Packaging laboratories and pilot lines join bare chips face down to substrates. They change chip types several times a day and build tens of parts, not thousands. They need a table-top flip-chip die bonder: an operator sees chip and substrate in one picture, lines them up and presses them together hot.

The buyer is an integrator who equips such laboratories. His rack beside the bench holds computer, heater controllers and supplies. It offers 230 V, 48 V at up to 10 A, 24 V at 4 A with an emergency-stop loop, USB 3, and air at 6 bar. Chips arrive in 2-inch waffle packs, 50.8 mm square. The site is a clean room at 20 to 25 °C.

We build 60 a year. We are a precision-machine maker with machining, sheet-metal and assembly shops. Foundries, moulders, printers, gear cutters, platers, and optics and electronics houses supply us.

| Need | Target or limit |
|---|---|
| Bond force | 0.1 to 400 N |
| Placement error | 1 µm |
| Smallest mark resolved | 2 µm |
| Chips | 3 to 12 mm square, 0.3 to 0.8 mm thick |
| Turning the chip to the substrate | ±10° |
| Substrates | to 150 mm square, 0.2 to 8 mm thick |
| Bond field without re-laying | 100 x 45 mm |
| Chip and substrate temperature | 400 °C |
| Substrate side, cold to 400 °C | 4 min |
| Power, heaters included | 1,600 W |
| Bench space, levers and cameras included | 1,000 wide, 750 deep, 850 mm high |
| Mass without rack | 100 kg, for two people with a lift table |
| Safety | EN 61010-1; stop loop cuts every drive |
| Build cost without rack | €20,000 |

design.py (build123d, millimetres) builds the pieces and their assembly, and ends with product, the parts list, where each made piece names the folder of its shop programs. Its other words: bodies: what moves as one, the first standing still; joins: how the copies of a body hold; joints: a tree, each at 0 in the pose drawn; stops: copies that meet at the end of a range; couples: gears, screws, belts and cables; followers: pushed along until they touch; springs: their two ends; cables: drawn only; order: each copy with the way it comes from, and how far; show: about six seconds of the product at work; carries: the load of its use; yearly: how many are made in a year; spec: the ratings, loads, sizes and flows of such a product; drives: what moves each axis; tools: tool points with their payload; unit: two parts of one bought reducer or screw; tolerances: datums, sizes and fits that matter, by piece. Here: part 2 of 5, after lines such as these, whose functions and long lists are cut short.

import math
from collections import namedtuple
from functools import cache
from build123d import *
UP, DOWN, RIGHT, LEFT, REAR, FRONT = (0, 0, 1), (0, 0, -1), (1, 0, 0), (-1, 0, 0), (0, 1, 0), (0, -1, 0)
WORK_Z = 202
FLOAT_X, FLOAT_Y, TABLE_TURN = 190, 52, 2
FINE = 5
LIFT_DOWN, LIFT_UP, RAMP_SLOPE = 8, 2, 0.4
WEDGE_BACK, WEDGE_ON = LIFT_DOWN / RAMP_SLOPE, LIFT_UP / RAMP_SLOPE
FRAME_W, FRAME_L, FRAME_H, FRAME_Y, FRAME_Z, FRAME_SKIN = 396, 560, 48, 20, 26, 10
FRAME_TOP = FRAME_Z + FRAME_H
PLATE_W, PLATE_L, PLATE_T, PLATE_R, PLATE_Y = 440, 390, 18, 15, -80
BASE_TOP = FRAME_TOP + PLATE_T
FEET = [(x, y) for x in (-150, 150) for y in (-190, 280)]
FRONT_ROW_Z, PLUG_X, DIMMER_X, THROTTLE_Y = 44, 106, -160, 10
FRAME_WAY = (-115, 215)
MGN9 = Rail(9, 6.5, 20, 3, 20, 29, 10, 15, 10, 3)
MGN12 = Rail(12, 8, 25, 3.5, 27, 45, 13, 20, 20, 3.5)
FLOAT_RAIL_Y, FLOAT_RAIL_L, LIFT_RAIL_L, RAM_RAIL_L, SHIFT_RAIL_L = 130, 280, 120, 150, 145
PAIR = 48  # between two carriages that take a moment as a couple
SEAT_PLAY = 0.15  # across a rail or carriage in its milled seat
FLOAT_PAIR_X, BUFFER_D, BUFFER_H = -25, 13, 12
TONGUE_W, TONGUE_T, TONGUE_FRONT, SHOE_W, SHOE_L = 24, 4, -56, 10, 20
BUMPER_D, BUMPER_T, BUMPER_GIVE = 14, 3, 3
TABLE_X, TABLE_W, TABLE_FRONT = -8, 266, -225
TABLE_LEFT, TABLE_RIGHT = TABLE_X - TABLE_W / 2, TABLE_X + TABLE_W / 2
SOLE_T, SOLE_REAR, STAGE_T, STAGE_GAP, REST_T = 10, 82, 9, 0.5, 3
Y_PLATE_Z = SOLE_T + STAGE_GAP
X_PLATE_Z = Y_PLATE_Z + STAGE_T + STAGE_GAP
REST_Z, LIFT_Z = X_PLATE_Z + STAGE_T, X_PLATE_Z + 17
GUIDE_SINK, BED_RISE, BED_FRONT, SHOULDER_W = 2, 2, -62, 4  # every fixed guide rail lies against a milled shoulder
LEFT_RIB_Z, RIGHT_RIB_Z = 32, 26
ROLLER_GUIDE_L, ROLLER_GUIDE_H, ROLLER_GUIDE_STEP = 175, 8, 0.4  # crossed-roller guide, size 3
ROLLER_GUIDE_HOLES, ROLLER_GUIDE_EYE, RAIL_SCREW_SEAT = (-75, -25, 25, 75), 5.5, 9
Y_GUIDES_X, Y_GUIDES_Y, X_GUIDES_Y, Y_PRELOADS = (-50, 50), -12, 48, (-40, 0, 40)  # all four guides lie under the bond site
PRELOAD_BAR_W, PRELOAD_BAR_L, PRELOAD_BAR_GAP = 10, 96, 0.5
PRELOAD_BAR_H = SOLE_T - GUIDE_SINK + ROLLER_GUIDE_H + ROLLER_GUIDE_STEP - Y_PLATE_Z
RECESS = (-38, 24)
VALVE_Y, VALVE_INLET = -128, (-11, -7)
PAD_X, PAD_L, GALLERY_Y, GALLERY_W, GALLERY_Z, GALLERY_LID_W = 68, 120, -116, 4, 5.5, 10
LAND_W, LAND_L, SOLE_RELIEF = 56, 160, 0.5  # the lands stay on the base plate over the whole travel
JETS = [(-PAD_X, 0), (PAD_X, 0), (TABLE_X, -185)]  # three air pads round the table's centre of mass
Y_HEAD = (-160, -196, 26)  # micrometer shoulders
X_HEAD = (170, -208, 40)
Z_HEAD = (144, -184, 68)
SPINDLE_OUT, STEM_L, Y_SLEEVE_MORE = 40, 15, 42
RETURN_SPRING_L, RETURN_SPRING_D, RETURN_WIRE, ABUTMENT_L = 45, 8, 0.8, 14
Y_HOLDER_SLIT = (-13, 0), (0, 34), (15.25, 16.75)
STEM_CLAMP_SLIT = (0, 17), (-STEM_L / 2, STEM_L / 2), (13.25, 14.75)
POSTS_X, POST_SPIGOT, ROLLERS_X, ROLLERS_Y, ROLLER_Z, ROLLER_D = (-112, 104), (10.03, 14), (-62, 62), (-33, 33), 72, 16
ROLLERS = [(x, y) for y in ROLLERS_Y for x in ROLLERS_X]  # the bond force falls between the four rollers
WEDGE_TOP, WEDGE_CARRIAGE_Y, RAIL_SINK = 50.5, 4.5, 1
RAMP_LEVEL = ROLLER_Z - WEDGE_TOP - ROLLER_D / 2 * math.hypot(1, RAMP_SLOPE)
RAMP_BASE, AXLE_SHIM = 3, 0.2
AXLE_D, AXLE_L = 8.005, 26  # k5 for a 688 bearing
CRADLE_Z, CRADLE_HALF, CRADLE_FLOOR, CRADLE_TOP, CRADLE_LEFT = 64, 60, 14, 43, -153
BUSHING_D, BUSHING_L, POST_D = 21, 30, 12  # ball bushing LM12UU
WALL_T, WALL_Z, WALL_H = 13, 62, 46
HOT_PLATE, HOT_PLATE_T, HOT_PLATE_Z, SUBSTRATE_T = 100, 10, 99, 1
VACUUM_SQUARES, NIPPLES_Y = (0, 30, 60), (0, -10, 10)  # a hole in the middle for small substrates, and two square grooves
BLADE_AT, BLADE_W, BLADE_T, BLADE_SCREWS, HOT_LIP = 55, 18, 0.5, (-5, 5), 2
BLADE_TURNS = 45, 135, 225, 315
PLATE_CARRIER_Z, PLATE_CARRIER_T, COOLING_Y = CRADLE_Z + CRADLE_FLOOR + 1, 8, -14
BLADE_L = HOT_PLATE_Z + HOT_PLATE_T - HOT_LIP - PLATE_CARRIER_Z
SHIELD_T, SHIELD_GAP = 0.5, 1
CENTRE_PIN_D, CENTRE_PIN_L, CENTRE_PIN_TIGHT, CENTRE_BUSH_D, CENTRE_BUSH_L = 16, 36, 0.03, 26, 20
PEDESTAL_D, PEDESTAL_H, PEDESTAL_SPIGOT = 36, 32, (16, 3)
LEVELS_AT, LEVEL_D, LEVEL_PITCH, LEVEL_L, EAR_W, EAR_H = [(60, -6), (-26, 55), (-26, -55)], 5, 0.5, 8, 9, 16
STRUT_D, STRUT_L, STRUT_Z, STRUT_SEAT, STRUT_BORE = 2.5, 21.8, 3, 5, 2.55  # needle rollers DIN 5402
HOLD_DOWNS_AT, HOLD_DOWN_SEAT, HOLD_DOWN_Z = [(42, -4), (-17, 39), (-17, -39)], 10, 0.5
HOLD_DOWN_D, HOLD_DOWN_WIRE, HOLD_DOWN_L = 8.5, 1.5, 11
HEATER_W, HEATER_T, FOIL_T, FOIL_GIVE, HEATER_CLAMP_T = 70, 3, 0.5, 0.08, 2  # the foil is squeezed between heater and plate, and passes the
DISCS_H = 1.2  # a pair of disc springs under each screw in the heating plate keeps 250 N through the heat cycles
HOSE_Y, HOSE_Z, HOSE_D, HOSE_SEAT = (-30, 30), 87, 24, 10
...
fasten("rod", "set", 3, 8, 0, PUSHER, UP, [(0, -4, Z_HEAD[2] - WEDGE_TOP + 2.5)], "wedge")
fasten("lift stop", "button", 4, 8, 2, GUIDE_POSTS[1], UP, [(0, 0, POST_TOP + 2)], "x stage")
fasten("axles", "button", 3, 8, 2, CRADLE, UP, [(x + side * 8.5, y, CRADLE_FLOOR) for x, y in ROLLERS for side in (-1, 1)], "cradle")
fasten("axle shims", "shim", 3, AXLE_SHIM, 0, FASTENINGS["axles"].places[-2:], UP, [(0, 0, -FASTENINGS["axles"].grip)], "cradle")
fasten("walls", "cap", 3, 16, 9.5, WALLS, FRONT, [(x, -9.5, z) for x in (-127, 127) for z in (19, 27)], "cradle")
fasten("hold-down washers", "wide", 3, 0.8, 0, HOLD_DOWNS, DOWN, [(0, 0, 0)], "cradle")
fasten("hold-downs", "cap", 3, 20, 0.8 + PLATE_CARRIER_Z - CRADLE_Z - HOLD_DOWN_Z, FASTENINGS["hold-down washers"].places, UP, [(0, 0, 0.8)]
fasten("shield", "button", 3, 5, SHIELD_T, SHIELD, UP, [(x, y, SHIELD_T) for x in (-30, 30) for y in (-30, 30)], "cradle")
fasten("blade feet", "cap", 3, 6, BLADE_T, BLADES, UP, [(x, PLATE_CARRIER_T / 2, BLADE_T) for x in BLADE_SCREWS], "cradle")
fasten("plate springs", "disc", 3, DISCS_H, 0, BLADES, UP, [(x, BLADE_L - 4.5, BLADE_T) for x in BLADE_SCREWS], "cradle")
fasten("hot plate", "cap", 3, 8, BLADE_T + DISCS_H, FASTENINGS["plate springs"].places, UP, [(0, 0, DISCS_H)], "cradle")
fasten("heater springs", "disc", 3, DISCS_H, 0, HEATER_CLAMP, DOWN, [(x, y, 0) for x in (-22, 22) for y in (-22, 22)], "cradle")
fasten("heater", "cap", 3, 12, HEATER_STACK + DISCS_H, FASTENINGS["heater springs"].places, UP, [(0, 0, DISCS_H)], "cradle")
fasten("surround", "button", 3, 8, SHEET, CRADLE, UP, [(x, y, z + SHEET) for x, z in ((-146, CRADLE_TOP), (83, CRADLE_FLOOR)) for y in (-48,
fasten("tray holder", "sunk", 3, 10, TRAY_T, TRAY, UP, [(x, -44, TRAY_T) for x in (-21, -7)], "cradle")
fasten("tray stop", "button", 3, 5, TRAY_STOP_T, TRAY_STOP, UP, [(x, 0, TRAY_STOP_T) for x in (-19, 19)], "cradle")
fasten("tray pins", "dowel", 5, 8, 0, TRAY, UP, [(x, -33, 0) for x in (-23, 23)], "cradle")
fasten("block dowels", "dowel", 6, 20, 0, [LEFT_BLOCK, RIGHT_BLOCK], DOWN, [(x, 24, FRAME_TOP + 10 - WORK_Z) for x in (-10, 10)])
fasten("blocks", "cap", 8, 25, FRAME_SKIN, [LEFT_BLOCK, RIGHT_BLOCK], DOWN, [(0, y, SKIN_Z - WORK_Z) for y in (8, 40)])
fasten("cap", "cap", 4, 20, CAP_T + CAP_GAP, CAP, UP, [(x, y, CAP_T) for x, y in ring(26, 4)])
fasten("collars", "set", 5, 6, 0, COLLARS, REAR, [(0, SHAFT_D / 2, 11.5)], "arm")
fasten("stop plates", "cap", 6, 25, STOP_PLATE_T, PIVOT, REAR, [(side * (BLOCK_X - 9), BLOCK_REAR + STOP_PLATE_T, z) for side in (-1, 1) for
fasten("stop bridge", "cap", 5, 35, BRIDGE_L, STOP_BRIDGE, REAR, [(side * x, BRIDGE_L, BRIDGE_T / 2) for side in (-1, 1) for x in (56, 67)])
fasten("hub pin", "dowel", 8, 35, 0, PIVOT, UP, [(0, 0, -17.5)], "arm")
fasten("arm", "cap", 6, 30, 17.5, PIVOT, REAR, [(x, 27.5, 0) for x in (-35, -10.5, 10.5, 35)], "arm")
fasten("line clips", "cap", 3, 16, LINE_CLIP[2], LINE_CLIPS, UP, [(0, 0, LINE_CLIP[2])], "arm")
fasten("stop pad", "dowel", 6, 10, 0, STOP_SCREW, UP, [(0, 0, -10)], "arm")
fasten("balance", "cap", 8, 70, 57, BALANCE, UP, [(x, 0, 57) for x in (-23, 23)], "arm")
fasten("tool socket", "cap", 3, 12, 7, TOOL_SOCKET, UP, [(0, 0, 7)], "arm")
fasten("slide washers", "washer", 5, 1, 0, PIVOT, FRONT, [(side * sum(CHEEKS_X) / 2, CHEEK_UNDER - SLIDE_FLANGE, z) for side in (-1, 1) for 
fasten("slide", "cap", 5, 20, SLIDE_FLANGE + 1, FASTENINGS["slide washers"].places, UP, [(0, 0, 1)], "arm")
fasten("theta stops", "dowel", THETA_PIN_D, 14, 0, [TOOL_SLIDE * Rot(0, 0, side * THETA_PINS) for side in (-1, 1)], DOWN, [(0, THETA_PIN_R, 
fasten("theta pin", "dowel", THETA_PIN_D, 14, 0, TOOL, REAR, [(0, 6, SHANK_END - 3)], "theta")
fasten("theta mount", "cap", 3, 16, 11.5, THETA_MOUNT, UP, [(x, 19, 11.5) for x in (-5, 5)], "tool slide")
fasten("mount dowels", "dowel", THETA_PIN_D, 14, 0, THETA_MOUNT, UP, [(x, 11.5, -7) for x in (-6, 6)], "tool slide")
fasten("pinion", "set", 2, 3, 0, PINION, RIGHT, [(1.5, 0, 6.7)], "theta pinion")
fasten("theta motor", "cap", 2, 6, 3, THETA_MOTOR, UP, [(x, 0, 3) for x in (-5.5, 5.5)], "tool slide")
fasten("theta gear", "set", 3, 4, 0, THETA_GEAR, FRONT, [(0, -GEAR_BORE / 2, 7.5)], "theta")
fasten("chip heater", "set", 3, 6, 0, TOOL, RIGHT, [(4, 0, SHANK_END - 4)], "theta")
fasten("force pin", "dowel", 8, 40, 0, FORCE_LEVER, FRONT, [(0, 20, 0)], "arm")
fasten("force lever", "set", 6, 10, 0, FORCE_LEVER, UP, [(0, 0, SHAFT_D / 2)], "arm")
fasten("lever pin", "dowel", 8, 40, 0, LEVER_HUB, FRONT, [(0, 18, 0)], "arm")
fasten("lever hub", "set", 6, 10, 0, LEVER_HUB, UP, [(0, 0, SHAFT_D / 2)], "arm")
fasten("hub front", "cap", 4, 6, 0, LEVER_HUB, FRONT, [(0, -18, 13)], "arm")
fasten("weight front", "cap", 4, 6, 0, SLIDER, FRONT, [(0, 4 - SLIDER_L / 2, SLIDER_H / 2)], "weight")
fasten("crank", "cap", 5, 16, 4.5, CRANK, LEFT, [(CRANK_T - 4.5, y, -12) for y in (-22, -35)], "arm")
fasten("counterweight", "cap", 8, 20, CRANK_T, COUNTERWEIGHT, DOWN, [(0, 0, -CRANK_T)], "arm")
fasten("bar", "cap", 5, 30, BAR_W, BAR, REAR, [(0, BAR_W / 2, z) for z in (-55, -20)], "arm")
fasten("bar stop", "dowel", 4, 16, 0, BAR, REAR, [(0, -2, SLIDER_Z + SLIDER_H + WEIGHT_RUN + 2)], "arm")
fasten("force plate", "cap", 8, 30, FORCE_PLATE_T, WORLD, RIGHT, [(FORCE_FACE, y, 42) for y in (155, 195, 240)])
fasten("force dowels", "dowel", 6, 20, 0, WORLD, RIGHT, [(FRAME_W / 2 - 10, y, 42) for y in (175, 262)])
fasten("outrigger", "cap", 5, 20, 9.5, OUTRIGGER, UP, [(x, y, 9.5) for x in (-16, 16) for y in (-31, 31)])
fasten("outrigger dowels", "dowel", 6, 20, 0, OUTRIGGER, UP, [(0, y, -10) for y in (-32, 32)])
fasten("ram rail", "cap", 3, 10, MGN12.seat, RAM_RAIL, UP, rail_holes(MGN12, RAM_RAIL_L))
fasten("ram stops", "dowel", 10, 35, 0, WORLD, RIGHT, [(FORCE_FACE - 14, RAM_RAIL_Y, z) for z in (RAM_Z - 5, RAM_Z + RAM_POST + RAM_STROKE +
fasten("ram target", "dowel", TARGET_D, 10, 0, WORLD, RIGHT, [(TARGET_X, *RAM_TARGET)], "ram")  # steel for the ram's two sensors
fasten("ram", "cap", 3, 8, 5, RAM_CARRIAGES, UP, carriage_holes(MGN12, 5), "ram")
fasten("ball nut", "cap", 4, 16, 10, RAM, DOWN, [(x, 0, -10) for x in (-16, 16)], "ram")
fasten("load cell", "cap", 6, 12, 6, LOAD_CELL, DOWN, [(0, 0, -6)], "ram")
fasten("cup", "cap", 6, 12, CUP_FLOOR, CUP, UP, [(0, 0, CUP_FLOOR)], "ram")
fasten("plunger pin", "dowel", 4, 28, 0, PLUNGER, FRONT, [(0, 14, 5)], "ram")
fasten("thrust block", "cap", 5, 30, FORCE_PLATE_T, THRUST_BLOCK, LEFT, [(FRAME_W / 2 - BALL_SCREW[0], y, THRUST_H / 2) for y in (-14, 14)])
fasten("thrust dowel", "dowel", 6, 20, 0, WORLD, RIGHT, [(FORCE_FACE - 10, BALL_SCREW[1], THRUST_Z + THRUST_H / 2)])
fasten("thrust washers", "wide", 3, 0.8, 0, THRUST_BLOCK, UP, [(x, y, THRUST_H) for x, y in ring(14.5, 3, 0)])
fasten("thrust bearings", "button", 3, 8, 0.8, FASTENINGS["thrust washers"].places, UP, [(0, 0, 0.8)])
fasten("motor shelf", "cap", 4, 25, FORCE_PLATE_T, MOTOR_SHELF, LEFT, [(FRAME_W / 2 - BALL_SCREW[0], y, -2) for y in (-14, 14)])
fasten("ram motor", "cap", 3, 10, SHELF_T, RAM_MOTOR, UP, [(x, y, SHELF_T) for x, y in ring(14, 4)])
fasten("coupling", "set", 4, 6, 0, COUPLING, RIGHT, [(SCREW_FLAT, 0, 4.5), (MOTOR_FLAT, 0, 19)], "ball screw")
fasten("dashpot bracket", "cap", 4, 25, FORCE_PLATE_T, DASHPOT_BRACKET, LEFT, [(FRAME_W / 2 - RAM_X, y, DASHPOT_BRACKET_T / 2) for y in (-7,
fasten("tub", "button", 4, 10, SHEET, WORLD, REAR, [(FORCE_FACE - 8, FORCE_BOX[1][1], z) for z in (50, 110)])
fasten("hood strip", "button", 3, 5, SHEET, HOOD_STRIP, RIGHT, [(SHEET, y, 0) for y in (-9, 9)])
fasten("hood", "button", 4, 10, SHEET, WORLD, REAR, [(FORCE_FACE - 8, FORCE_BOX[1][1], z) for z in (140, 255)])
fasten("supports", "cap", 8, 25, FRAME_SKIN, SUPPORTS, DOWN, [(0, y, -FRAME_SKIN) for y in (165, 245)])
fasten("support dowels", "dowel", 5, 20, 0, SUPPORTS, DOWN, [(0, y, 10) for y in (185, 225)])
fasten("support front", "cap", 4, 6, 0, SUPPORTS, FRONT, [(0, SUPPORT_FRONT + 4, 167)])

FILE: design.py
fasten("mains cover", "cap", 3, 12, MAINS_FLANGE_T, MAINS_COVER, UP,
       [(sum(MAINS_Y) / 2, z + side * MAINS_FLANGE / 2, MAINS_FLANGE_T) for z, side in zip(MAINS_Z, (-1, 1))])
fasten("back wall", "button", 4, 10, SHEET, SUPPORTS, REAR, [(0, SUPPORT_REAR + SHEET, z) for z in (20, 180)])
fasten("deck", "cap", 6, 20, 9.5, SUPPORTS, UP, [(0, y, DECK_Z + 9.5 - FRAME_TOP) for y in (45, 135, 225)])
fasten("deck dowels", "dowel", 5, 20, 0, SUPPORTS, UP, [(0, 90, DECK_Z - 10 - FRAME_TOP)])
fasten("shift rail", "cap", 3, 10, MGN12.seat, SHIFT_RAIL, UP, rail_holes(MGN12, SHIFT_RAIL_L))
fasten("carrier", "cap", 3, 8, 5, SHIFT_CARRIAGES, UP, carriage_holes(MGN12, 5), "optics")
fasten("holder springs", "wave", 4, 0.5, 0, DECK, UP, [(x, -5, 11) for x in (-9, 9)])
fasten("holder", "cap", 4, 25, 15.5, FASTENINGS["holder springs"].places, UP, [(0, 0, 0.5)])
fasten("lamp blocks", "cap", 3, 12, 4.7, LAMP_BLOCKS, UP, [(x, 0, 4.7) for x in (-6, 6)], "optics")
fasten("lamps", "button", 2.5, 6, BOARD_T, LAMPS, UP, [(x, 0, BOARD_T) for x in LAMP_HOLES], "optics")
fasten("coaxial lamp", "button", 2.5, 6, BOARD_T, COAXIAL_LAMP, UP, [(x, 0, BOARD_T) for x in LAMP_HOLES], "optics")
fasten("lamp holder", "sunk", 3, 10, LAMP_HOLDER_T, LAMP_HOLDER, RIGHT, [(LAMP_HOLDER_T, -(PRISM + TROUGH_WALL) / 2, z) for z in (5, 19)], "optics")
fasten("trough", "cap", 3, 40, 33, TROUGH, DOWN, [(x, -(PRISM + TROUGH_WALL) / 2, 1) for x in (-8, 40, 86)], "optics")
fasten("nut lug", "cap", 3, 12, 4.7, NUT_LUG, REAR, [(x, CARRIER_Z - SHIFT_SCREW_Z + 4.7, 5) for x in (-24, -15)], "optics")
fasten("shift target", "dowel", 6, 10, 0, NUT_LUG, UP, [(-24, -2, 0)], "optics")  # steel for the home sensor
fasten("shift nut", "cap", 2.5, 10, 7, NUT_LUG, UP, [(x, 0, 7) for x in (-8, 8)], "optics")
fasten("shift motor", "cap", 2.5, 8, 5, SHIFT_MOTOR, UP, [(x, y, 5) for x in (-11.5, 11.5) for y in (-11.5, 11.5)])  # NEMA 11
fasten("shift bracket", "cap", 4, 20, 11.5, DECK, UP, [(-108, y, 11.5) for y in (-54, -22)])
fasten("column foot", "cap", 3, 12, 4.7, COLUMN_FOOT, DOWN, [(x, y, -4.7) for x, y in ring(19.5, 4)], "optics")
fasten("column tube", "cap", 3, 10, 3.5, [COLUMN_TUBE * Rot(0, 0, turn) for turn in (0, 120, 240)], FRONT, [(0, -31.5, 7)], "optics")
fasten("column cap", "cap", 3, 10, 3.5, [COLUMN_CAP * Rot(0, 0, turn) for turn in (0, 120, 240)], FRONT, [(0, -31.5, -10)], "optics")
fasten("column strip", "button", 3, 8, 3, COLUMN_STRIP, RIGHT, [(3, 0, z) for z in (20, 126)], "optics")
fasten("zoom", "set", 4, 6, 0, COLUMN_CAP, REAR, [(0, 15, 14)], "optics")
fasten("left cover", "button", 3, 8, SHEET, LEFT_COVER, LEFT, [(0, y, -9.5) for y in (18, 82)])
fasten("right cover", "button", 3, 8, SHEET, RIGHT_COVER, RIGHT, [(0, y, -9.5) for y in (14, 82)])
fasten("side beam", "cap", 6, 30, SUPPORT_T, SIDE_BEAM, RIGHT, [(SUPPORT_T, 0, z) for z in (-12, 12)])
fasten("beam front", "cap", 6, 12, 0, SIDE_BEAM, FRONT, [(-52, -4, -3)])
fasten("side clamp", "cap", 5, 20, 11, SIDE_CLAMP, LEFT, [(-10, 29, 0)])

fasten("plinth", "cap", 4, 16, PLINTH_FLOOR, PLINTH, UP, [(x, y, PLINTH_FLOOR) for x in (-135, 110) for y in (55, 180)])
fasten("housing posts", "cap", 4, 20, 9.5, HOUSING_POSTS, DOWN, [(0, y, -9.5) for y in (-8, 8)])
for side, way, x in (("left", LEFT, HOUSING_X[0]), ("right", RIGHT, HOUSING_X[1])):
    fasten(f"front {side}", "button", 3, 8, SHEET, WORLD, way, [(x, HOUSING_POST_Y[0] - 8, z) for z in HOUSING_ROWS])
    fasten(f"cover {side}", "button", 3, 8, SHEET, WORLD, way, [(x, y, z) for y in (HOUSING_POST_Y[0] + 8, HOUSING_POST_Y[1] - 8) for z in HOUSING_ROWS])
fasten("housing back", "button", 3, 8, SHEET, WORLD, REAR, [(x, HOUSING_Y[1], z + 10) for x in HOUSING_POST_X for z in HOUSING_ROWS])
fasten("hatch", "button", 3, 5, SHEET, HATCH, DOWN, [(x, y, -SHEET) for x in (-52, 52) for y in (-6, 6)] + [(-64, 0, -SHEET)])
fasten("board", "cap", 3, 16, SPACER_H + BOARD_T, BOARD, UP, [(x, y, BOARD_T) for x, y in BOARD_HOLES])
fasten("manifold", "cap", 4, 16, MANIFOLD_FOOT, MANIFOLD, UP, [(x, 0, MANIFOLD_FOOT) for x in (-55, 55)])
for where, place, body in zip(("plinth", "plate", "support", "cradle"), EARTHS, ("frame", "cradle", "frame", "cradle")):
    fasten(f"{where} earth washer", "toothed", 4, 0.5, 0, place, UP, [(0, 0, 0)], body)
    length, grip = (8, 1.3 + DISCS_H) if where == "plate" else (6, 1.3)
    fasten(f"{where} earth", "cap", 4, length, grip, place, UP, [(0, 0, grip)], body)
fasten("plate earth spring", "disc", 4, DISCS_H, 0, EARTHS[1], UP, [(0, 0, 1.3)], "cradle")
fasten("cord grip", "cap", 3, 20, CORD_GRIP[2], PLATE_GRIP, UP, [(0, 0, CORD_GRIP[2])], "cradle")

# ---------------------------------------------------------------- features

ACROSS = {"X": Plane.YZ, "Y": Plane.XZ, "Z": Plane.XY}
STANDING = (Align.CENTER, Align.CENTER, Align.MIN)


def about(size, middle=0):
    return middle - size / 2, middle + size / 2


def outline(corners):
    """A sketch through corners (u, v), rounded where a corner is (u, v, radius)."""
    with BuildSketch() as sketch:
        area = sum(a[0] * b[1] - a[1] * b[0] for a, b in zip(corners, corners[1:] + corners[:1]))
        Polygon(*[c[:2] for c in (corners if area > 0 else corners[::-1])], align=None)
        for u, v, radius in (c for c in corners if len(c) == 3 and c[2]):
            fillet(sketch.vertices().sort_by_distance((u, v, 0))[0], radius)
    return sketch.sketch


def prism(sketch, along, span, mode=Mode.ADD, at=WORLD):
    """Extrudes a sketch over span. Its axes are y, z along X; x, z along Y; x, y along Z."""
    plane = Plane(at * ACROSS[along].offset(-max(span) if along == "Y" else min(span)).location)
    extrude(plane.location * sketch, amount=max(span) - min(span), dir=plane.z_dir, mode=mode)


def pad(x, y, z, r=0, along="Z", mode=Mode.ADD, at=WORLD):
    """A block whose edges along one axis are rounded."""
    u, v, span = {"X": (y, z, x), "Y": (x, z, y), "Z": (x, y, z)}[along]
    with BuildSketch() as sketch, Locations((sum(u) / 2, sum(v) / 2)):
        size = abs(u[1] - u[0]), abs(v[1] - v[0])
        if 2 * r > min(size) - 1e-6:
            SlotOverall(max(size), min(size), rotation=90 * (size[1] > size[0]))
        elif r:
            RectangleRounded(*size, r)
        else:
            Rectangle(*size)
    prism(sketch.sketch, along, span, mode, at)


def pocket(x, y, z, r=0, along="Z", at=WORLD):
    pad(x, y, z, r, along, Mode.SUBTRACT, at)


def barrel(d, z0, z1, places=(WORLD,), mode=Mode.ADD):
    with Locations(*places), Locations((0, 0, min(z0, z1))):
        Cylinder(d / 2, abs(z1 - z0), align=STANDING, mode=mode)


def drill(d, z0, z1, places=(WORLD,)):
    barrel(d, z0, z1, places, Mode.SUBTRACT)


def lead_in(d, size, places):
    with Locations(*places), Locations((0, 0, -size)):
        Cone(d / 2, d / 2 + size, size, align=STANDING, mode=Mode.SUBTRACT)


def hole(point, way, d, depth, lead=0):
    """A hole in a face that looks that way."""
    drill(d, -depth, 0, [facing(point, way)])
    if lead:
        lead_in(d, lead, [facing(point, way)])


def local(at, *names):
    return [at.inverse() * place for name in names for place in FASTENINGS[name].places]


def clear(at, *names, sink=0):
    """Clearance holes for these screws in the piece that lies at at, counterbored sink above the heads' seats."""
    for f, places in ((FASTENINGS[name], local(at, name)) for name in names):
        drill(CLEARANCE[f.d], -f.grip, 0, places)
        if f.kind == "sunk":
            lead_in(CLEARANCE[f.d], (2.24 * f.d - CLEARANCE[f.d]) / 2, places)
        if sink:
            drill(COUNTERBORE[f.d], 0, sink, places)


def tap(at, *names, through=0):
    """Tapped holes for these screws: through a wall of that thickness, or blind with room for the tap."""
    for f, places in ((FASTENINGS[name], local(at, name)) for name in names):
        if f.kind == "set":
            drill(f.d, -f.length - 0.4 * f.d, max(through - f.length, 0) + 2, places)
        elif through:
            drill(f.d, -f.grip - through, 0, places)
        else:
            drill(f.d, -f.length - 1.5 * PITCH[f.d], 0, places)
            drill(round(f.d - PITCH[f.d] + 0.001, 1), -f.length - 3.5 * PITCH[f.d], 0, places)


def ream(at, name, z0, z1, lead=0.3):
    """H7 holes for these dowels from z0 to the mouth at z1, both counted from the dowel's inner end."""
    f, places = FASTENINGS[name], local(at, name)
    drill(f.d, z0, z1, places)
    if lead:
        lead_in(f.d, lead, [place * facing((0, 0, z1), UP if z1 > z0 else DOWN) for place in places])


def turned(start, outside, inside=(), edge=0.5):
    """Revolves steps of (diameter, length) about z, outside and inside both from start, with the corners chamfered."""
    def stair(steps):
        z, points = start, []
        for d, length in steps:
            points += [(d / 2, z), (d / 2, z + length)]
            z += length
        return points

    total = sum(length for _, length in outside)
    rest = total - sum(length for _, length in inside)
    corners, points = stair(outside) + stair([*inside, (0, rest)] if rest > 1e-6 else inside)[::-1], []
    for k, corner in enumerate(corners):
        here = Vector(corner)
        back, on = Vector(corners[k - 1]) - here, Vector(corners[(k + 1) % len(corners)]) - here
        if edge and on.cross(back).Z > 0 and corner[0] > 1.5 and min(back.length, on.length) > 2.2 * edge:
            points += [tuple(here + way.normalized() * edge)[:2] for way in (back, on)]
        else:
            points.append(corner)
    revolve(Plane.XZ * outline(points), Axis.Z)


def flange(start, end, out, up, high, wings=(0, 0)):
    """A right-angle bend from the flat's edge start to end, on its outer face, and a leg to the outside height; wings widen the leg into the corners."""
    start, end = Vector(start), Vector(end)
    plane = Plane(start, x_dir=out, z_dir=Vector(out).cross(Vector(up)))
    run = (end - start).dot(plane.z_dir)
    with BuildSketch() as quarter:
        with Locations((0, BEND)):
            Circle(BEND)
            Circle(BEND_R, mode=Mode.SUBTRACT)
        Rectangle(BEND, BEND, align=Align.MIN, mode=Mode.INTERSECT)
    prism(quarter.sketch, "Z", (0, run), at=plane.location)
    pad((BEND_R, BEND), (BEND, high), (-math.copysign(wings[0], run), run + math.copysign(wings[1], run)), at=plane.location)


def involute(module, teeth, backlash=0.04):
    """A spur gear's outline, 20 degree pressure angle, with a tooth on +x."""
    pitch, angle = module * teeth / 2, math.radians(20)
    base, tip, root = pitch * math.cos(angle), pitch + module, pitch - 1.25 * module
    roll = lambda r: math.tan(a := math.acos(min(base / r, 1))) - a
    half = lambda r: (math.pi * module / 2 - backlash) / (2 * pitch) + roll(pitch) - roll(r)
    point = lambda r, a: (r * math.cos(a), r * math.sin(a))
    step = 2 * math.pi / teeth
    with BuildSketch() as sketch:
        with BuildLine():
            for a in (k * step for k in range(teeth)):
                for side in (-1, 1):
                    ThreePointArc(*[point(r, a + side * half(r)) for r in (root, pitch, tip)])
                ThreePointArc(point(tip, a - half(tip)), point(tip, a), point(tip, a + half(tip)))
                ThreePointArc(point(root, a + half(root)), point(root, a + step / 2), point(root, a + step - half(root)))
        make_face()
    return sketch.sketch


# ---------------------------------------------------------------- base


def make_base_frame():
    columns, rows = [(-183, -100), (-88, -6), (6, 88), (100, 183)], [(-265, -225), (-195, -55), (-40, 100), (125, 242)]
    deep, way, stud = FRAME_H - FRAME_SKIN, 16, 30
    with BuildPart() as frame:
        pad(about(FRAME_W), about(FRAME_L), (0, FRAME_H), 3)
        for x in columns:
            for y in rows:
                pocket(x, y, (0, deep), 11)  # ribs underneath
        pocket((-FRAME_W / 2 - way, 140), about(way, THROTTLE_Y - FRAME_Y), (0, way), way / 2)  # cable ways
        pocket(about(way, FRAME_WAY[0] - 6), (-245, 190), (0, way), way / 2)
        hole((FRAME_WAY[0] - 6, FRAME_WAY[1] - FRAME_Y, FRAME_H), UP, 20, FRAME_SKIN, 0.5)
        for x, y in FEET:
            hole((x, y - FRAME_Y, 0), DOWN, 12, stud)
            hole((x, y - FRAME_Y, 0), DOWN, 10.3, stud + 5)
        for x in (-PLUG_X, PLUG_X):
            hole((x, -FRAME_L / 2, FRONT_ROW_Z - FRAME_Z), FRONT, 10, 11)
        drill(25, -26, 0, [FRAME.inverse() * DIMMER])
        drill(12, -16, 0, [FRAME.inverse() * THROTTLE])
        clear(FRAME, "base plate", "blocks", "supports")
        tap(FRAME, "dimmer panel")
        tap(FRAME, "float rail")
        tap(FRAME, "force plate", through=22)
        ream(FRAME, "float stops", 0, 8)
        ream(FRAME, "block dowels", 10, 10 + FRAME_SKIN)
        ream(FRAME, "support dowels", 10, 10 + FRAME_SKIN)
        ream(FRAME, "force dowels", 0, 10)
    return frame.part


def make_base_plate():
    with BuildPart() as plate:
        pad(about(PLATE_W), about(PLATE_L), (0, PLATE_T), PLATE_R)
        chamfer(plate.edges().group_by(Axis.Z)[-1], 1.5)
        for x in ((-186, -140), (-110, -6), (6, 110), (140, 186)):
            for y in ((-168, -6), (6, 180)):
                pocket(x, y, (0, PLATE_T - 6), 12)
        hole((-191, 100 - PLATE_Y, PLATE_T), UP, 4, 6)
        tap(BASE_PLATE, "base plate")
    return plate.part


def make_dimmer_panel():
    with BuildPart() as panel:
        pad((-22, 38), (-16, 22), (0, 2), 2)
        drill(10.2, 0, 2)
        clear(DIMMER, "dimmer panel")
    return panel.part


def make_dimmer_knob():
    with BuildPart() as knob:
        turned(5, [(36, 20)], [(22, 4), (6, 13)], 1)
        tap(DIMMER, "dimmer knob", through=15)
    return knob.part


def make_tongue():
    """Keeps the floating table square to the pivot; its slot ends on rubber both ways."""
    drop, slot = BASE_TOP + STAGE_GAP - FRAME_TOP - MGN12.top, FLOAT_Y + SHOE_L + BUMPER_D
    (front, rear), (left, right) = about(MGN12.across + 2, FLOAT_RAIL_Y), about(PAIR + 36, FLOAT_PAIR_X)
    with BuildPart() as tongue:
        half = TONGUE_W / 2
        prism(outline([(-half, TONGUE_FRONT, 4), (half, TONGUE_FRONT, 4), (half, front - 3, 3), (right, front - 3), (right, rear), (left, rear), (left, front - 3), (-half, front - 3, 3)]), "Z", (0, TONGUE_T))
        pad((left, right), (front, rear), (-drop, 0))
        pocket(about(SHOE_W), about(slot), (0, TONGUE_T))
        drill(BUMPER_D + 0.1, 0, TONGUE_T, [TONGUE.inverse() * place for place in BUMPERS])
        clear(TONGUE, "tongue", sink=5)
    return tongue.part


def make_shoe():
    with BuildPart() as shoe:
        pad(about(SHOE_W - 0.06), about(SHOE_L), (0, TONGUE_T + STAGE_GAP), 2.5)
        hole((0, 0, TONGUE_T + STAGE_GAP), UP, 5.05, TONGUE_T + STAGE_GAP, 0.3)
    return shoe.part


# ---------------------------------------------------------------- table


def spring_window(at, place, on, back, z):
    """Room for an abutment, whose ends stop the stage, and for the return spring before it."""
    place, half, end = at.inverse() * place, ABUTMENT_L / 2, -ABUTMENT_L / 2 - RETURN_SPRING_L
    pocket(about(22), (-half - on, half + back), z, 2, at=place)
    pocket(about(RETURN_SPRING_D + 1), (end, 0), z, at=place)
    pocket(about(14), (end, end + 6), z, 2, at=place)

def gallery(width):
    """The plan of the air's way from the valve to the three jets."""
    h, rear, front = width / 2, JETS[0][1] + 2 + width / 2, JETS[2][1] - 2 - width / 2
    near, far, tip, bend = GALLERY_Y - h, GALLERY_Y + h, h - 0.1, 10
    half = [(h, front, tip), (h, near, 7 - h)], [(PAD_X + h, near, bend + h), (PAD_X + h, rear, tip), (PAD_X - h, rear, tip), (PAD_X - h, far, bend - h)]
    right, left = ([(TABLE_X + side * x, y, r) for x, y, r in half[0]] + [(side * x, y, r) for x, y, r in half[1]] for side in (1, -1))
    return outline(right + left[::-1])


def make_gallery_lid():
    with BuildPart() as lid:
        prism(gallery(GALLERY_LID_W - 0.6), "Z", (0, SHEET))
        hole((TABLE_X, VALVE_Y, SHEET), UP, 2, SHEET)
    return lid.part


def make_sole(stock=0):
    """Stress-relieved plate of the stages' metal, so that the guides keep their preload as it warms. It stands on three lands, ground flat to 0.01 with the guides' seats above them.
    50 N on a land is 0.12 bar; each has its own jet of 0.5, which keeps the table level on a film of 0.03."""
    left, right, notch, groove, tube = -174, 165, (-145, -200), 4, 7
    channel = round(TONGUE_W / 2 + SOLE_REAR * math.tan(math.radians(TABLE_TURN)), 1)
    with BuildPart() as sole:
        prism(outline([(notch[0], TABLE_FRONT, 3), (right, TABLE_FRONT, 3), (right, SOLE_REAR, 3), (left, SOLE_REAR, 3), (left, notch[1], 3), (*notch, 6)]), "Z", (SOLE_RELIEF, SOLE_T))
        for place, way in zip(Y_GUIDES, (1, -1)):
            pocket((-9.5, 9), (-way * 97, way * 110), (stock, GUIDE_SINK), 4.5, at=TABLE.inverse() * place)
        pocket(about(2 * channel), (TONGUE_FRONT - FLOAT_Y / 2 - 2 * BUMPER_GIVE, SOLE_REAR + 20), (0, 5), 7)  # straddles the tongue
        for (x, y), turn in zip(JETS, (0, 0, 90)):
            pad(about(LAND_W), about(LAND_L), (0, SOLE_RELIEF), 8, at=Pos(x, y) * Rot(0, 0, turn))
            pocket(about(groove), about(PAD_L), (0, SOLE_RELIEF), groove / 2, at=Pos(x, y) * Rot(0, 0, turn))
            hole((x, y, GALLERY_Z), UP, 3, GALLERY_Z)  # M3
        prism(gallery(GALLERY_LID_W), "Z", (SOLE_T - SHEET, SOLE_T), Mode.SUBTRACT)
        prism(gallery(GALLERY_W), "Z", (GALLERY_Z, SOLE_T), Mode.SUBTRACT)
        x, y, end, (near, far) = -125, 22, TABLE_X + VALVE_INLET[0] + 4, about(6, VALVE_Y + VALVE_INLET[1])  # way for the air tube and its elbow
        prism(outline([(end, far, 2.9), (end, near, 2.9), (x - 3, near, 23), (x - 3, y - 3, 17), (left - 5, y - 3), (left - 5, y + 3), (x + 3, y + 3, 23), (x + 3, far, 17)]),
              "Z", (SOLE_T - tube, SOLE_T), Mode.SUBTRACT)
        ream(TABLE, "table pin", 0, SOLE_T - 1.5)
        tap(TABLE, "valve", "y abutment", "y holder", through=SOLE_T)
        tap(TABLE, "y guides")
    return sole.part


def make_y_plate():
    left, right, rear, face, bed = -174, X_HEAD[0], 77, Y_HEAD[1] + SPINDLE_OUT + 1, STAGE_T + BED_RISE
    between, bar = (TABLE_LEFT - FINE - 1, TABLE_RIGHT + FINE + 1), Y_PLATE.inverse() * PRELOAD_BAR
    with BuildPart() as plate:
        prism(outline([(TABLE_LEFT, TABLE_FRONT, 2), (right, TABLE_FRONT, 2), (right, rear, 2), (left, rear, 2), (left, face, 2), (TABLE_LEFT, face, 5)]), "Z", (0, LEFT_RIB_Z - Y_PLATE_Z))
        pocket(between, (TABLE_FRONT, rear), (bed, 30))
        pocket(between, (TABLE_FRONT - 10, BED_FRONT), (STAGE_T, 30), 6)
        pocket((0, right), (TABLE_FRONT, rear), (RIGHT_RIB_Z - Y_PLATE_Z, 30))
        for place in X_GUIDES:
            for y in ((-87, -68), (-43, 43), (68, 87)):
                pad((9, 9 + SHOULDER_W), y, (0, 1.5), at=Y_PLATE.inverse() * place)
        for place, way in zip(Y_GUIDES, (1, -1)):
            pocket((-9, 9.5), (-way * 98, way * 120), (0, ROLLER_GUIDE_H + ROLLER_GUIDE_STEP), 5, at=Y_PLATE.inverse() * place)
        pocket((-2 * PRELOAD_BAR_W, PRELOAD_BAR_W / 2), about(PRELOAD_BAR_L + 10), (0, PRELOAD_BAR_H), 5, at=bar)  # its wall backs the preload bar
        for y in Y_PRELOADS:
            pocket((0, right), about(9, y), (0, PRELOAD_BAR_H), at=bar)  # a long key reaches the preload screws
        for y in (-116, -103, -36, -23):
            hole((-157, y, LEFT_RIB_Z - Y_PLATE_Z), UP, 7, 8)
        pocket(about(50, TABLE_X), about(28, VALVE_Y - 2), (0, STAGE_T), 4)
        spring_window(Y_PLATE, ABUTMENTS[0], FINE, FINE, (0, STAGE_T + STAGE_GAP))
        clear(Y_PLATE, "y plate", "y plate front")  # the rail floats by 0.25 until its preload is set
        drill(RAIL_SCREW_SEAT, 0, 3, local(Y_PLATE, "y plate"))
        clear(Y_PLATE, "preload bar", sink=BED_RISE)
        tap(Y_PLATE, "x guides", "x abutment", through=bed)
        tap(Y_PLATE, "x clamp", through=RIGHT_RIB_Z - Y_PLATE_Z)
        tap(Y_PLATE, "ledge")
        ream(Y_PLATE, "y pad", 0, 9)
    return plate.part


def make_preload_bar():
    """Carries the three set screws that preload the Y guides."""
    with BuildPart() as bar:
        pad(about(PRELOAD_BAR_W), about(PRELOAD_BAR_L), (0, PRELOAD_BAR_H))
        tap(PRELOAD_BAR, "y preload", through=PRELOAD_BAR_W)
        tap(PRELOAD_BAR, "preload bar", through=PRELOAD_BAR_H)
    return bar.part


def make_x_plate():
    rear, thick, roof, ear = 64, LIFT_Z - X_PLATE_Z, ROLLER_GUIDE_H + ROLLER_GUIDE_STEP, (155, -92, -60)
    with BuildPart() as plate:
        prism(outline([(TABLE_LEFT, TABLE_FRONT, 2), (TABLE_RIGHT, TABLE_FRONT, 2), (TABLE_RIGHT, ear[1], 6), (ear[0], ear[1]), (ear[0], ear[2]), (TABLE_RIGHT, ear[2], 6), (TABLE_RIGHT, rear, 2), (TABLE_LEFT, rear, 2)]), "Z", (0, thick))
        pocket((TABLE_LEFT - 20, TABLE_RIGHT + 0.5), (TABLE_FRONT - 20, -64), (STAGE_T, thick), 0)
        pocket((TABLE_RIGHT, ear[0]), (ear[1] - 10, ear[2] + 10), (0, RIGHT_RIB_Z + 1 - X_PLATE_Z))
        pocket((TABLE_LEFT, ear[0]), (BED_FRONT - 3, rear), (0, BED_RISE))
        for place in X_GUIDES:
            pocket((-9, 9.5 + SHOULDER_W), about(TABLE_W + 40), (0, roof), at=X_PLATE.inverse() * place)
        pocket(about(60, TABLE_X), about(28, VALVE_Y - 2), (0, STAGE_T), 4)
        spring_window(X_PLATE, ABUTMENTS[1], FINE, FINE, (0, STAGE_T + STAGE_GAP))
        for x in POSTS_X:
            hole((x, 0, thick), UP, 10, thick, 0.5)
        for place in LIFT_RAILS:  # each rail lies against the left shoulder of its seat
            pocket((-MGN9.width / 2, MGN9.width / 2 + SEAT_PLAY), about(LIFT_RAIL_L + 20), (0, RAIL_SINK), at=X_PLATE.inverse() * place)
        for x, y, _ in (place.position for place in local(X_PLATE, "y plate front")):  # room for these heads
            pocket(about(2 * FINE + 10, x), about(10, y), (0, 2.5), 4)
        hole((0, 0, thick), UP, PEDESTAL_SPIGOT[0], PEDESTAL_SPIGOT[1] + 1, 0.5)
        clear(X_PLATE, "pedestal", sink=11)
        clear(X_PLATE, "x plate", sink=5)
        clear(X_PLATE, "skirt", sink=4)
        clear(X_PLATE, "rod guide", sink=7)
        tap(X_PLATE, "x preload", through=7)
        tap(X_PLATE, "hand rests", through=STAGE_T)
        tap(X_PLATE, "anvil", through=STAGE_T)
        tap(X_PLATE, "lift rails", "z abutment", through=thick)
    return plate.part


REST_L = -70.3 - TABLE_FRONT


def make_left_hand_rest():
    half = (RECESS[0] - TABLE_LEFT) / 2
    with BuildPart() as rest:
        prism(outline([(-half, 0, 2), (half - 6, 0), (half, 8), (half, REST_L), (-half, REST_L)]), "Z", (0, REST_T))
        pocket(about(13, -4), (REST_L - 55, REST_L + 10), (REST_T - 0.5, REST_T), 3)
        clear(LEFT_REST, "hand rests")
    return rest.part


def make_right_hand_rest():
    half = (TABLE_RIGHT - RECESS[1]) / 2
    with BuildPart() as rest:
        prism(outline([(half, 0, 2), (-half + 6, 0), (-half, 8), (-half, REST_L), (half, REST_L)]), "Z", (0, REST_T))
        clear(RIGHT_REST, "hand rests")
        clear(RIGHT_REST, "anvil")
    return rest.part


def make_abutment():
    with BuildPart() as block:
        pad(about(18), about(ABUTMENT_L), (0, 8), 2)
        clear(ABUTMENTS[0], "y abutment", sink=4)
    return block.part


def make_y_holder():
    long, high, axis = 34, 27, Y_HEAD[2] - SOLE_T
    with BuildPart() as holder:
        pad(about(26), (0, long), (0, high), 1.5)
        hole((0, 0, axis), FRONT, 10, long, 0.5)  # micrometer stem 10 h6
        pocket(*Y_HOLDER_SLIT)
        clear(Y_HOLDER, "y holder", sink=4)
    return holder.part


def make_stem_clamp():
    high, axis = 26, 14
    with BuildPart() as clamp:
        pad(about(34), about(STEM_L), (0, high), 2)
        hole((0, -STEM_L / 2, axis), FRONT, 10, STEM_L, 0.5)  # micrometer stem 10 h6
        pocket(*STEM_CLAMP_SLIT)
        clear(STEM_CLAMPS[0], "x clamp", sink=4)
    return clamp.part


def make_anvil_block():
    """The X micrometer pushes on its side, and the Z micrometer stands on its ear."""
    half, long, ear, high = 22, 31, (54, 5), 22
    with BuildPart() as block:
        prism(outline([(-half, -long, 2), (half, -long, 2), (half, ear[1], 5), (*ear, 2), (ear[0], long, 2), (-half, long, 2)]), "Z", (0, high))
        clear(ANVIL, "anvil", sink=7)
        tap(ANVIL, "z clamp")
        ream(ANVIL, "x pad", 0, 9)
    return block.part


def make_skirt():
    with BuildPart() as skirt:
        pad(about(TABLE_W), about(6), (0, 37))
        tap(SKIRT, "skirt")
    return skirt.part


def make_rod_guide():
    with BuildPart() as guide:
        pad(about(22), about(32), (0, 46), 2, "Y")
        hole((0, -16, Z_HEAD[2] - LIFT_Z), FRONT, 8, 32, 0.5)
        hole((0, -1, 46), UP, 3, 15)
        tap(ROD_GUIDE, "rod guide")
    return guide.part


def make_rod_bush():
    with BuildPart() as bush:
        turned(-12, [(8.05, 12), (14, 2)], [(5.1, 14)], 0.3)
    return bush.part


def make_rod_tip():
    with BuildPart() as tip:
        turned(0, [(9, 13.5)], [(0, 5), (4, 8.5)], 0.4)
    return tip.part


ROD_L = 188


def make_push_rod():
    with BuildPart() as rod:
        turned(0, [(4.03, 7.5), (5, ROD_L - 7.5)], edge=0.3)
    return rod.part


def make_wedge_slide():
    """Two carriages on each rail take the push rod's moment as couples of 250 N."""
    high, under, half, front, arm = WEDGE_TOP - LIFT_Z - STAGE_GAP, MGN9.top - RAIL_SINK - STAGE_GAP, ROLLERS_X[1] + 17, -43, (155, 33, 55)
    with BuildPart() as slide:
        prism(outline([(-half, front, 4), (half, front, 4), (half, arm[1], 9), (arm[0], arm[1]), (arm[0], arm[2]), (-half, arm[2], 4)]), "Z", (0, high))
        for x in ROLLERS_X:
            pocket(about(MGN9.across + SEAT_PLAY, x), (front, arm[2]), (0, under))
        spring_window(WEDGE, ABUTMENTS[2], WEDGE_ON, WEDGE_BACK, (0, 9))
        room = PEDESTAL_D / 2 + 2
        pocket((-room, room), (-room - WEDGE_ON, room + WEDGE_BACK), (0, high), room)
        ream(WEDGE, "ramp dowels", -2, RAMP_BASE)
        clear(WEDGE, "ramps")
        clear(WEDGE, "pusher", sink=6)
    return slide.part


def make_ramp(stock=0):
    """Its dowel holes are reamed on the wedge; the four slopes are then ground together from them, to one height."""
    (front, rear), level = about(MGN9.long, WEDGE_CARRIAGE_Y), RAMP_LEVEL + stock
    with BuildPart() as ramp:
        pad(about(22), (front, rear), (0, RAMP_BASE))
        prism(outline([(front, 0), (rear, 0), (rear, level - RAMP_SLOPE * rear), (front, level - RAMP_SLOPE * front)]), "X", about(7))
        drill(CLEARANCE[3], 0, RAMP_BASE, [Pos(x, y + WEDGE_CARRIAGE_Y) for x, y, _ in carriage_holes(MGN9, 0)])
        ream(RAMPS[0], "ramp dowels", 2 * RAMP_BASE, RAMP_BASE)
    return ramp.part


def make_pusher():
    with BuildPart() as block:
        pad(about(22), about(22), (0, 29), 2)
        hole((0, -11, Z_HEAD[2] - WEDGE_TOP), FRONT, 5, 17, 0.5)
        tap(PUSHER, "pusher")
        tap(PUSHER, "rod", through=9.5)
    return block.part


def make_guide_post():
    collar = CRADLE_Z - LIFT_DOWN - LIFT_Z
    with BuildPart() as post:
        turned(-POST_SPIGOT[1], [POST_SPIGOT, (24, collar), (POST_D, BUSHING_L + LIFT_DOWN + LIFT_UP)])
        tap(GUIDE_POSTS[1], "lift stop")
    return post.part


def make_stop_washer():
    with BuildPart() as washer:
        barrel(20, 0, 2)
        drill(CLEARANCE[4], 0, 2)
    return washer.part


def make_slot_bush():
    """Holds the cradle against turning, and lets it grow along x as it warms."""
    with BuildPart() as bush:
        turned(0, [(BUSHING_D, BUSHING_L)])
        pocket(about(POST_D + 3), about(POST_D + 0.04), (0, BUSHING_L), 5.5)
    return bush.part


def make_centre_pedestal():
    """Its preloaded bush holds the plate carrier's middle over the X plate at every height, whatever the cradle does."""
    (spigot, deep), floor = PEDESTAL_SPIGOT, 5
    with BuildPart() as pedestal:
        turned(-deep, [(spigot - 0.02, deep), (PEDESTAL_D, PEDESTAL_H)], [(0, deep + floor), (CENTRE_PIN_D + 1, PEDESTAL_H - floor - CENTRE_BUSH_L), (CENTRE_BUSH_D + 0.03, CENTRE_BUSH_L)])
        tap(PEDESTAL, "pedestal")
    return pedestal.part


def make_cradle():
    """It only lifts the plate carrier. The last axle lies on shims, picked so that all four rollers bear."""
    well, axle, groove = (-97, 89), ROLLER_Z - CRADLE_Z + round(AXLE_D) / 2, round(AXLE_D) + 0.1
    with BuildPart() as cradle:
        pad((CRADLE_LEFT, TABLE_RIGHT), about(2 * CRADLE_HALF), (0, CRADLE_TOP))
        pocket(well, about(2 * CRADLE_HALF), (CRADLE_FLOOR, CRADLE_TOP))
        pocket((0, TABLE_RIGHT), about(2 * CRADLE_HALF), (BUSHING_L, CRADLE_TOP))
        pocket(about(TRAY_W + 1), (TRAY_Y[0] - 0.5, TRAY_Y[1] + 0.5), (0, TRAY_T), 2.5, at=CRADLE.inverse() * TRAY)
        for (x, y), shim in zip(ROLLERS, (0, 0, 0, AXLE_SHIM)):
            pocket(about(AXLE_L + groove, x), about(groove, y), (0, axle + shim), groove / 2)
            pocket(about(10, x), (y - 33, y + 11), (0, CRADLE_FLOOR), 5)
        for x in POSTS_X:
            hole((x, 0, 0), DOWN, BUSHING_D + 0.03, CRADLE_TOP, 0.5)
        for y in HOSE_Y:
            hole((CRADLE_LEFT, y, HOSE_Z - CRADLE_Z), LEFT, 16, well[0] - CRADLE_LEFT, 0.5)
        hole((CRADLE_LEFT + 6, -CRADLE_HALF, 26), FRONT, 3.4, 6)
        drill(PEDESTAL_D + 4, 0, CRADLE_FLOOR)
        for x, y in LEVELS_AT:
            hole((x, y, CRADLE_FLOOR), UP, 2 * STRUT_D, CRADLE_FLOOR - STRUT_Z - STRUT_SEAT)
            hole((x, y, STRUT_Z + STRUT_SEAT), UP, STRUT_BORE, STRUT_SEAT)  # the strut is bonded in, and stands on the flat floor
        for x, y in HOLD_DOWNS_AT:
            hole((x, y, 0), DOWN, HOLD_DOWN_SEAT, HOLD_DOWN_Z + HOLD_DOWN_L)
            hole((x, y, 0), DOWN, CLEARANCE[4], CRADLE_FLOOR)
        drill(4, -TRAY_STOP_T - TRAY_T - 1, 0, local(CRADLE, "tray stop")[:1])  # room for this screw's tip
        clear(CRADLE, "axles")
        for name in ("walls", "surround", "tray holder", "cord grip", "cradle earth"):
            tap(CRADLE, name)
    return cradle.part


def octagon(inset=0):
    """The corners of the heating plate's square with the blades' flats across it, from the right flat on."""
    half, cut = HOT_PLATE / 2 - inset, (BLADE_AT - inset) * math.sqrt(2) - HOT_PLATE / 2 + inset
    return [(half, cut), (cut, half), (-cut, half), (-half, cut), (-half, -cut), (-cut, -half), (cut, -half), (half, -cut)]


def make_plate_carrier():
    """Its pin holds it sideways, with 30 kN/mm against the 0.8 of the three struts on which it stands: of the cradle's growth, and of its give under the ramps' 160 N,
    a fortieth arrives, 0.07 micron a kelvin and 0.2 micron at 400 N. The screws in its ears level the plate from above, 0.08 mrad for 5 degrees of the key."""
    (right_x, right_y), (x, y), half, w = LEVELS_AT[0], LEVELS_AT[1], HOT_PLATE / 2, EAR_W / 2
    corners, flat = octagon(), BLADE_AT * math.sqrt(2)
    rear_ear = [(x + w, half, 3), (x + w, y + w, 2), (x - w, y + w, 2), (x - w, flat + x - w, 3)]
    right_ear = [(half, right_y - w, 3), (right_x + w, right_y - w, 2), (right_x + w, right_y + w, 2), (half, right_y + w, 3)]
    front_ear = [(u, -v, r) for u, v, r in rear_ear[::-1]]
    with BuildPart() as carrier:
        prism(outline(corners[:2] + rear_ear + corners[3:5] + front_ear + corners[6:] + right_ear), "Z", (0, PLATE_CARRIER_T))
        for x, y in LEVELS_AT:
            pad(about(EAR_W, x), about(EAR_W, y), (PLATE_CARRIER_T, EAR_H), 2)
            hole((x, y, EAR_H), UP, LEVEL_D, LEVEL_L)  # M5 x 0.5
            hole((x, y, EAR_H), UP, LEVEL_D - LEVEL_PITCH, EAR_H)
        barrel(8, -SHIELD_T - SHIELD_GAP, -SHIELD_T, local(PLATE_CARRIER, "shield"))
        hole((0, 0, 0), DOWN, CENTRE_PIN_D - CENTRE_PIN_TIGHT, PLATE_CARRIER_T, 0.5)
        port = PLATE_CARRIER.inverse() * COOLING_NIPPLE
        drill(5, -6, 0, [port])
        drill(4.2, -half - 2, 0, [port])  # the cooling air passes through it on its way to the heater
        hole((0, COOLING_Y, PLATE_CARRIER_T), UP, 2, PLATE_CARRIER_T / 2)
        tap(PLATE_CARRIER, "blade feet")
        tap(PLATE_CARRIER, "hold-downs", through=PLATE_CARRIER_T)
        tap(PLATE_CARRIER, "shield", through=PLATE_CARRIER_T + SHIELD_GAP)
    return carrier.part


def make_flexure_blade():
    """Four of them carry the heating plate by its corners. Each bends outward by 0.35 at 400 C, with 450 MPa, and is rigid across, so that nothing slides and the middle stays put."""
    with BuildPart() as blade:
        pad(about(BLADE_W), (0, BLADE_L), (0, BLADE_T), 1)
        drill(CLEARANCE[3], 0, BLADE_T, [Pos(*tuple(place.position)[:2]) for name in ("blade feet", "hot plate") for place in local(BLADES[0], name)[:2]])
    return blade.part


def make_heat_shield():
    """Polished, it turns the heater's radiation back from carrier and cradle."""
    with BuildPart() as shield:
        prism(outline([(x, y, 2) for x, y in octagon(2)]), "Z", (0, SHIELD_T))
        hole((0, COOLING_Y, SHIELD_T), UP, 5, SHIELD_T)
        clear(SHIELD, "shield")
    return shield.part


def make_roller_axle():
    with BuildPart() as axle:
        turned(-AXLE_L / 2, [(AXLE_D, AXLE_L)], edge=0.3)
        tap(AXLES[0], "axles", through=AXLE_D + 1)
    return axle.part


def make_table_wall():
    apron, lap = 2.5, 14
    with BuildPart() as wall:
        pad(about(TABLE_W), (-WALL_T, 0), (0, WALL_H))
        pocket(about(TABLE_W), (-WALL_T + apron, 0), (0, lap))
        drill(2.5, -apron, 0, [facing((side * (36 + 10 * k), -WALL_T, 5), FRONT) for side in (-1, 1) for k in range(6)])
        pocket(about(110), (-4, 0), (WALL_H - 5, WALL_H + 5), 4, "Y")
        drill(2.5, -6, 0, [Pos(side * x, -WALL_T / 2, WALL_H) for side in (-1, 1) for x in (60, 75, 88, 102)])
        drill(5, -6, 0, [Pos(side * 127, -WALL_T / 2, WALL_H) for side in (-1, 1)])
        clear(WALLS[0], "walls", sink=3.5)
    return wall.part


def make_hose_stub():
    with BuildPart() as stub:
        turned(-11, [(15.95, 11), (28, 30)], [(12, 11 + HOSE_SEAT), (HOSE_D + 0.1, 30 - HOSE_SEAT)])  # the hose is glued into its socket
    return stub.part


def make_heating_plate():
    """Its corners lie on the blades' edges, and all its screws are sprung."""
    groove = 2
    with BuildPart() as plate:
        pad(about(HOT_PLATE), about(HOT_PLATE), (0, HOT_PLATE_T), 4)
        with BuildSketch(Plane.XY.offset(HOT_PLATE_T)):
            for square in VACUUM_SQUARES[:0:-1]:
                RectangleRounded(square + groove, square + groove, 3)
                RectangleRounded(square - groove, square - groove, 1, mode=Mode.SUBTRACT)
        extrude(amount=-0.5, mode=Mode.SUBTRACT)
        for square, nipple in zip(VACUUM_SQUARES, NIPPLES):
            port = HOT.inverse() * nipple
            drill(5, -6, 0, [port])
            drill(4.2, -(HOT_PLATE - square) / 2 - 0.4, 0, [port])  # vacuum gallery
            hole((-square / 2, port.position.Y, HOT_PLATE_T), UP, 1.5 if square else 2, 6)
        drill(4, -7, 0, [HOT.inverse() * THERMOCOUPLE])  # M4
        drill(3.3, -9, 0, [HOT.inverse() * THERMOCOUPLE])
        drill(6, HOT_PLATE_T - 2, HOT_PLATE_T, [Pos(0, -40), Pos(-24, 40), Pos(24, 40)])  # seats and pin holes for a substrate's fixture
        drill(2.8, HOT_PLATE_T - 2, HOT_PLATE_T, [Pos(x, y) for x in (-40, 40) for y in (-30, 30)])
        for turn in BLADE_TURNS:
            pocket((BLADE_AT, HOT_PLATE), about(HOT_PLATE), (0, HOT_PLATE_T - HOT_LIP), at=Rot(0, 0, turn))
        tap(HOT, "hot plate")
        tap(HOT, "heater")
        tap(HOT, "plate earth")
    return plate.part


def make_heater_clamp():
    with BuildPart() as clamp:
        pad(about(HEATER_W), about(HEATER_W), (0, HEATER_CLAMP_T), 4)
        clear(HEATER_CLAMP, "heater")
    return clamp.part


def make_surround():
    half, right, drop = CRADLE_HALF - 1, 75, CRADLE_TOP - CRADLE_FLOOR
    with BuildPart() as surround:
        pad((CRADLE_LEFT, right - BEND), (-half, half), (0, SHEET))
        flange((right - BEND, -half, SHEET), (right - BEND, half, SHEET), RIGHT, DOWN, drop + SHEET - BEND)
        flange((right - SHEET, -half, BEND - drop), (right - SHEET, half, BEND - drop), DOWN, RIGHT, 15)
        pocket(about(HOT_PLATE + 2), about(HOT_PLATE + 2), (0, SHEET), 5)
        pocket(about(TRAY_W + 1, TRAY_X), (TRAY_Y[0] - 0.5, TRAY_Y[1] + 0.5), (0, SHEET), 2.5)
        drill(4, 0, SHEET, [Pos(x, y) for x, y in LEVELS_AT])  # for the levelling key
        drill(4, 0, SHEET, [Pos(x, y) for x in (-56, 56) for y in (-53, 53)])
        for y in (-36, 0, 36):
            for z in (-11, -17):
                pocket((right - SHEET, right), about(28, y), about(3, z), 1.5, "X")
        clear(SURROUND, "surround")
    return surround.part


def make_tray_holder():
    nest = WAFFLE + 0.4
    with BuildPart() as holder:
        pad(about(TRAY_W), TRAY_Y, (0, TRAY_T), 2)
        pocket(about(nest), about(nest), (NEST_FLOOR, TRAY_T))
        drill(5, NEST_FLOOR, TRAY_T, [Pos(x, y) for x in about(nest - 3) for y in about(nest - 3)])  # the nest takes a pack with sharp corners
        clear(TRAY, "tray holder")
        tap(TRAY, "tray stop", through=TRAY_T)
        ream(TRAY, "tray pins", 0, TRAY_T)
    return holder.part


def make_tray_stop():
    """A tray that is too long for the nest lies between it and the two pins."""
    with BuildPart() as stop:
        pad(about(46), about(9), (0, TRAY_STOP_T), 2)
        clear(TRAY_STOP, "tray stop")
    return stop.part


# ---------------------------------------------------------------- pivot and arm


def pivot_block(at, stock):
    """The two are ground as a pair, feet in one pass and bores in one holding. Once the shaft turns freely, their dowel holes are reamed through the frame."""
    foot, boss = FRAME_TOP - WORK_Z - stock, 30
    prism(outline([(-2, foot), (BLOCK_REAR, foot), (BLOCK_REAR, boss), (-boss, boss, 8), (-boss, -boss, 8), (-2, -58, 12)]), "X", about(BLOCK_T))
    pocket(about(BLOCK_T), (10, 38), (-98, -46), 11, "X")
    ream(at, "block dowels", -2, 10 + stock, 0.3 + stock)
    for name in ("blocks", "stop plates"):
        tap(at, name)


def make_fixed_block(stock=0):
    """Its dowels, its shoulder and the cap locate the shaft."""
    with BuildPart() as block:
        pivot_block(LEFT_BLOCK, stock)
        hole((-BLOCK_T / 2, 0, 0), LEFT, PIVOT_BEARING[1] - 2 * stock, BLOCK_SEAT, 0.8 + stock)
        hole((-BLOCK_T / 2, 0, 0), LEFT, 37, BLOCK_T)
        tap(LEFT_BLOCK, "cap")
    return block.part


def make_floating_block(stock=0):
    """It floats on its screws until the shaft has brought it in line, and is then doweled; its outer rings are bonded in, without play."""
    with BuildPart() as block:
        pivot_block(RIGHT_BLOCK, stock)
        hole((BLOCK_T / 2, 0, 0), RIGHT, PIVOT_BEARING[1] + BOND_GAP - 2 * stock, BLOCK_T, 0.8 + stock)
    return block.part
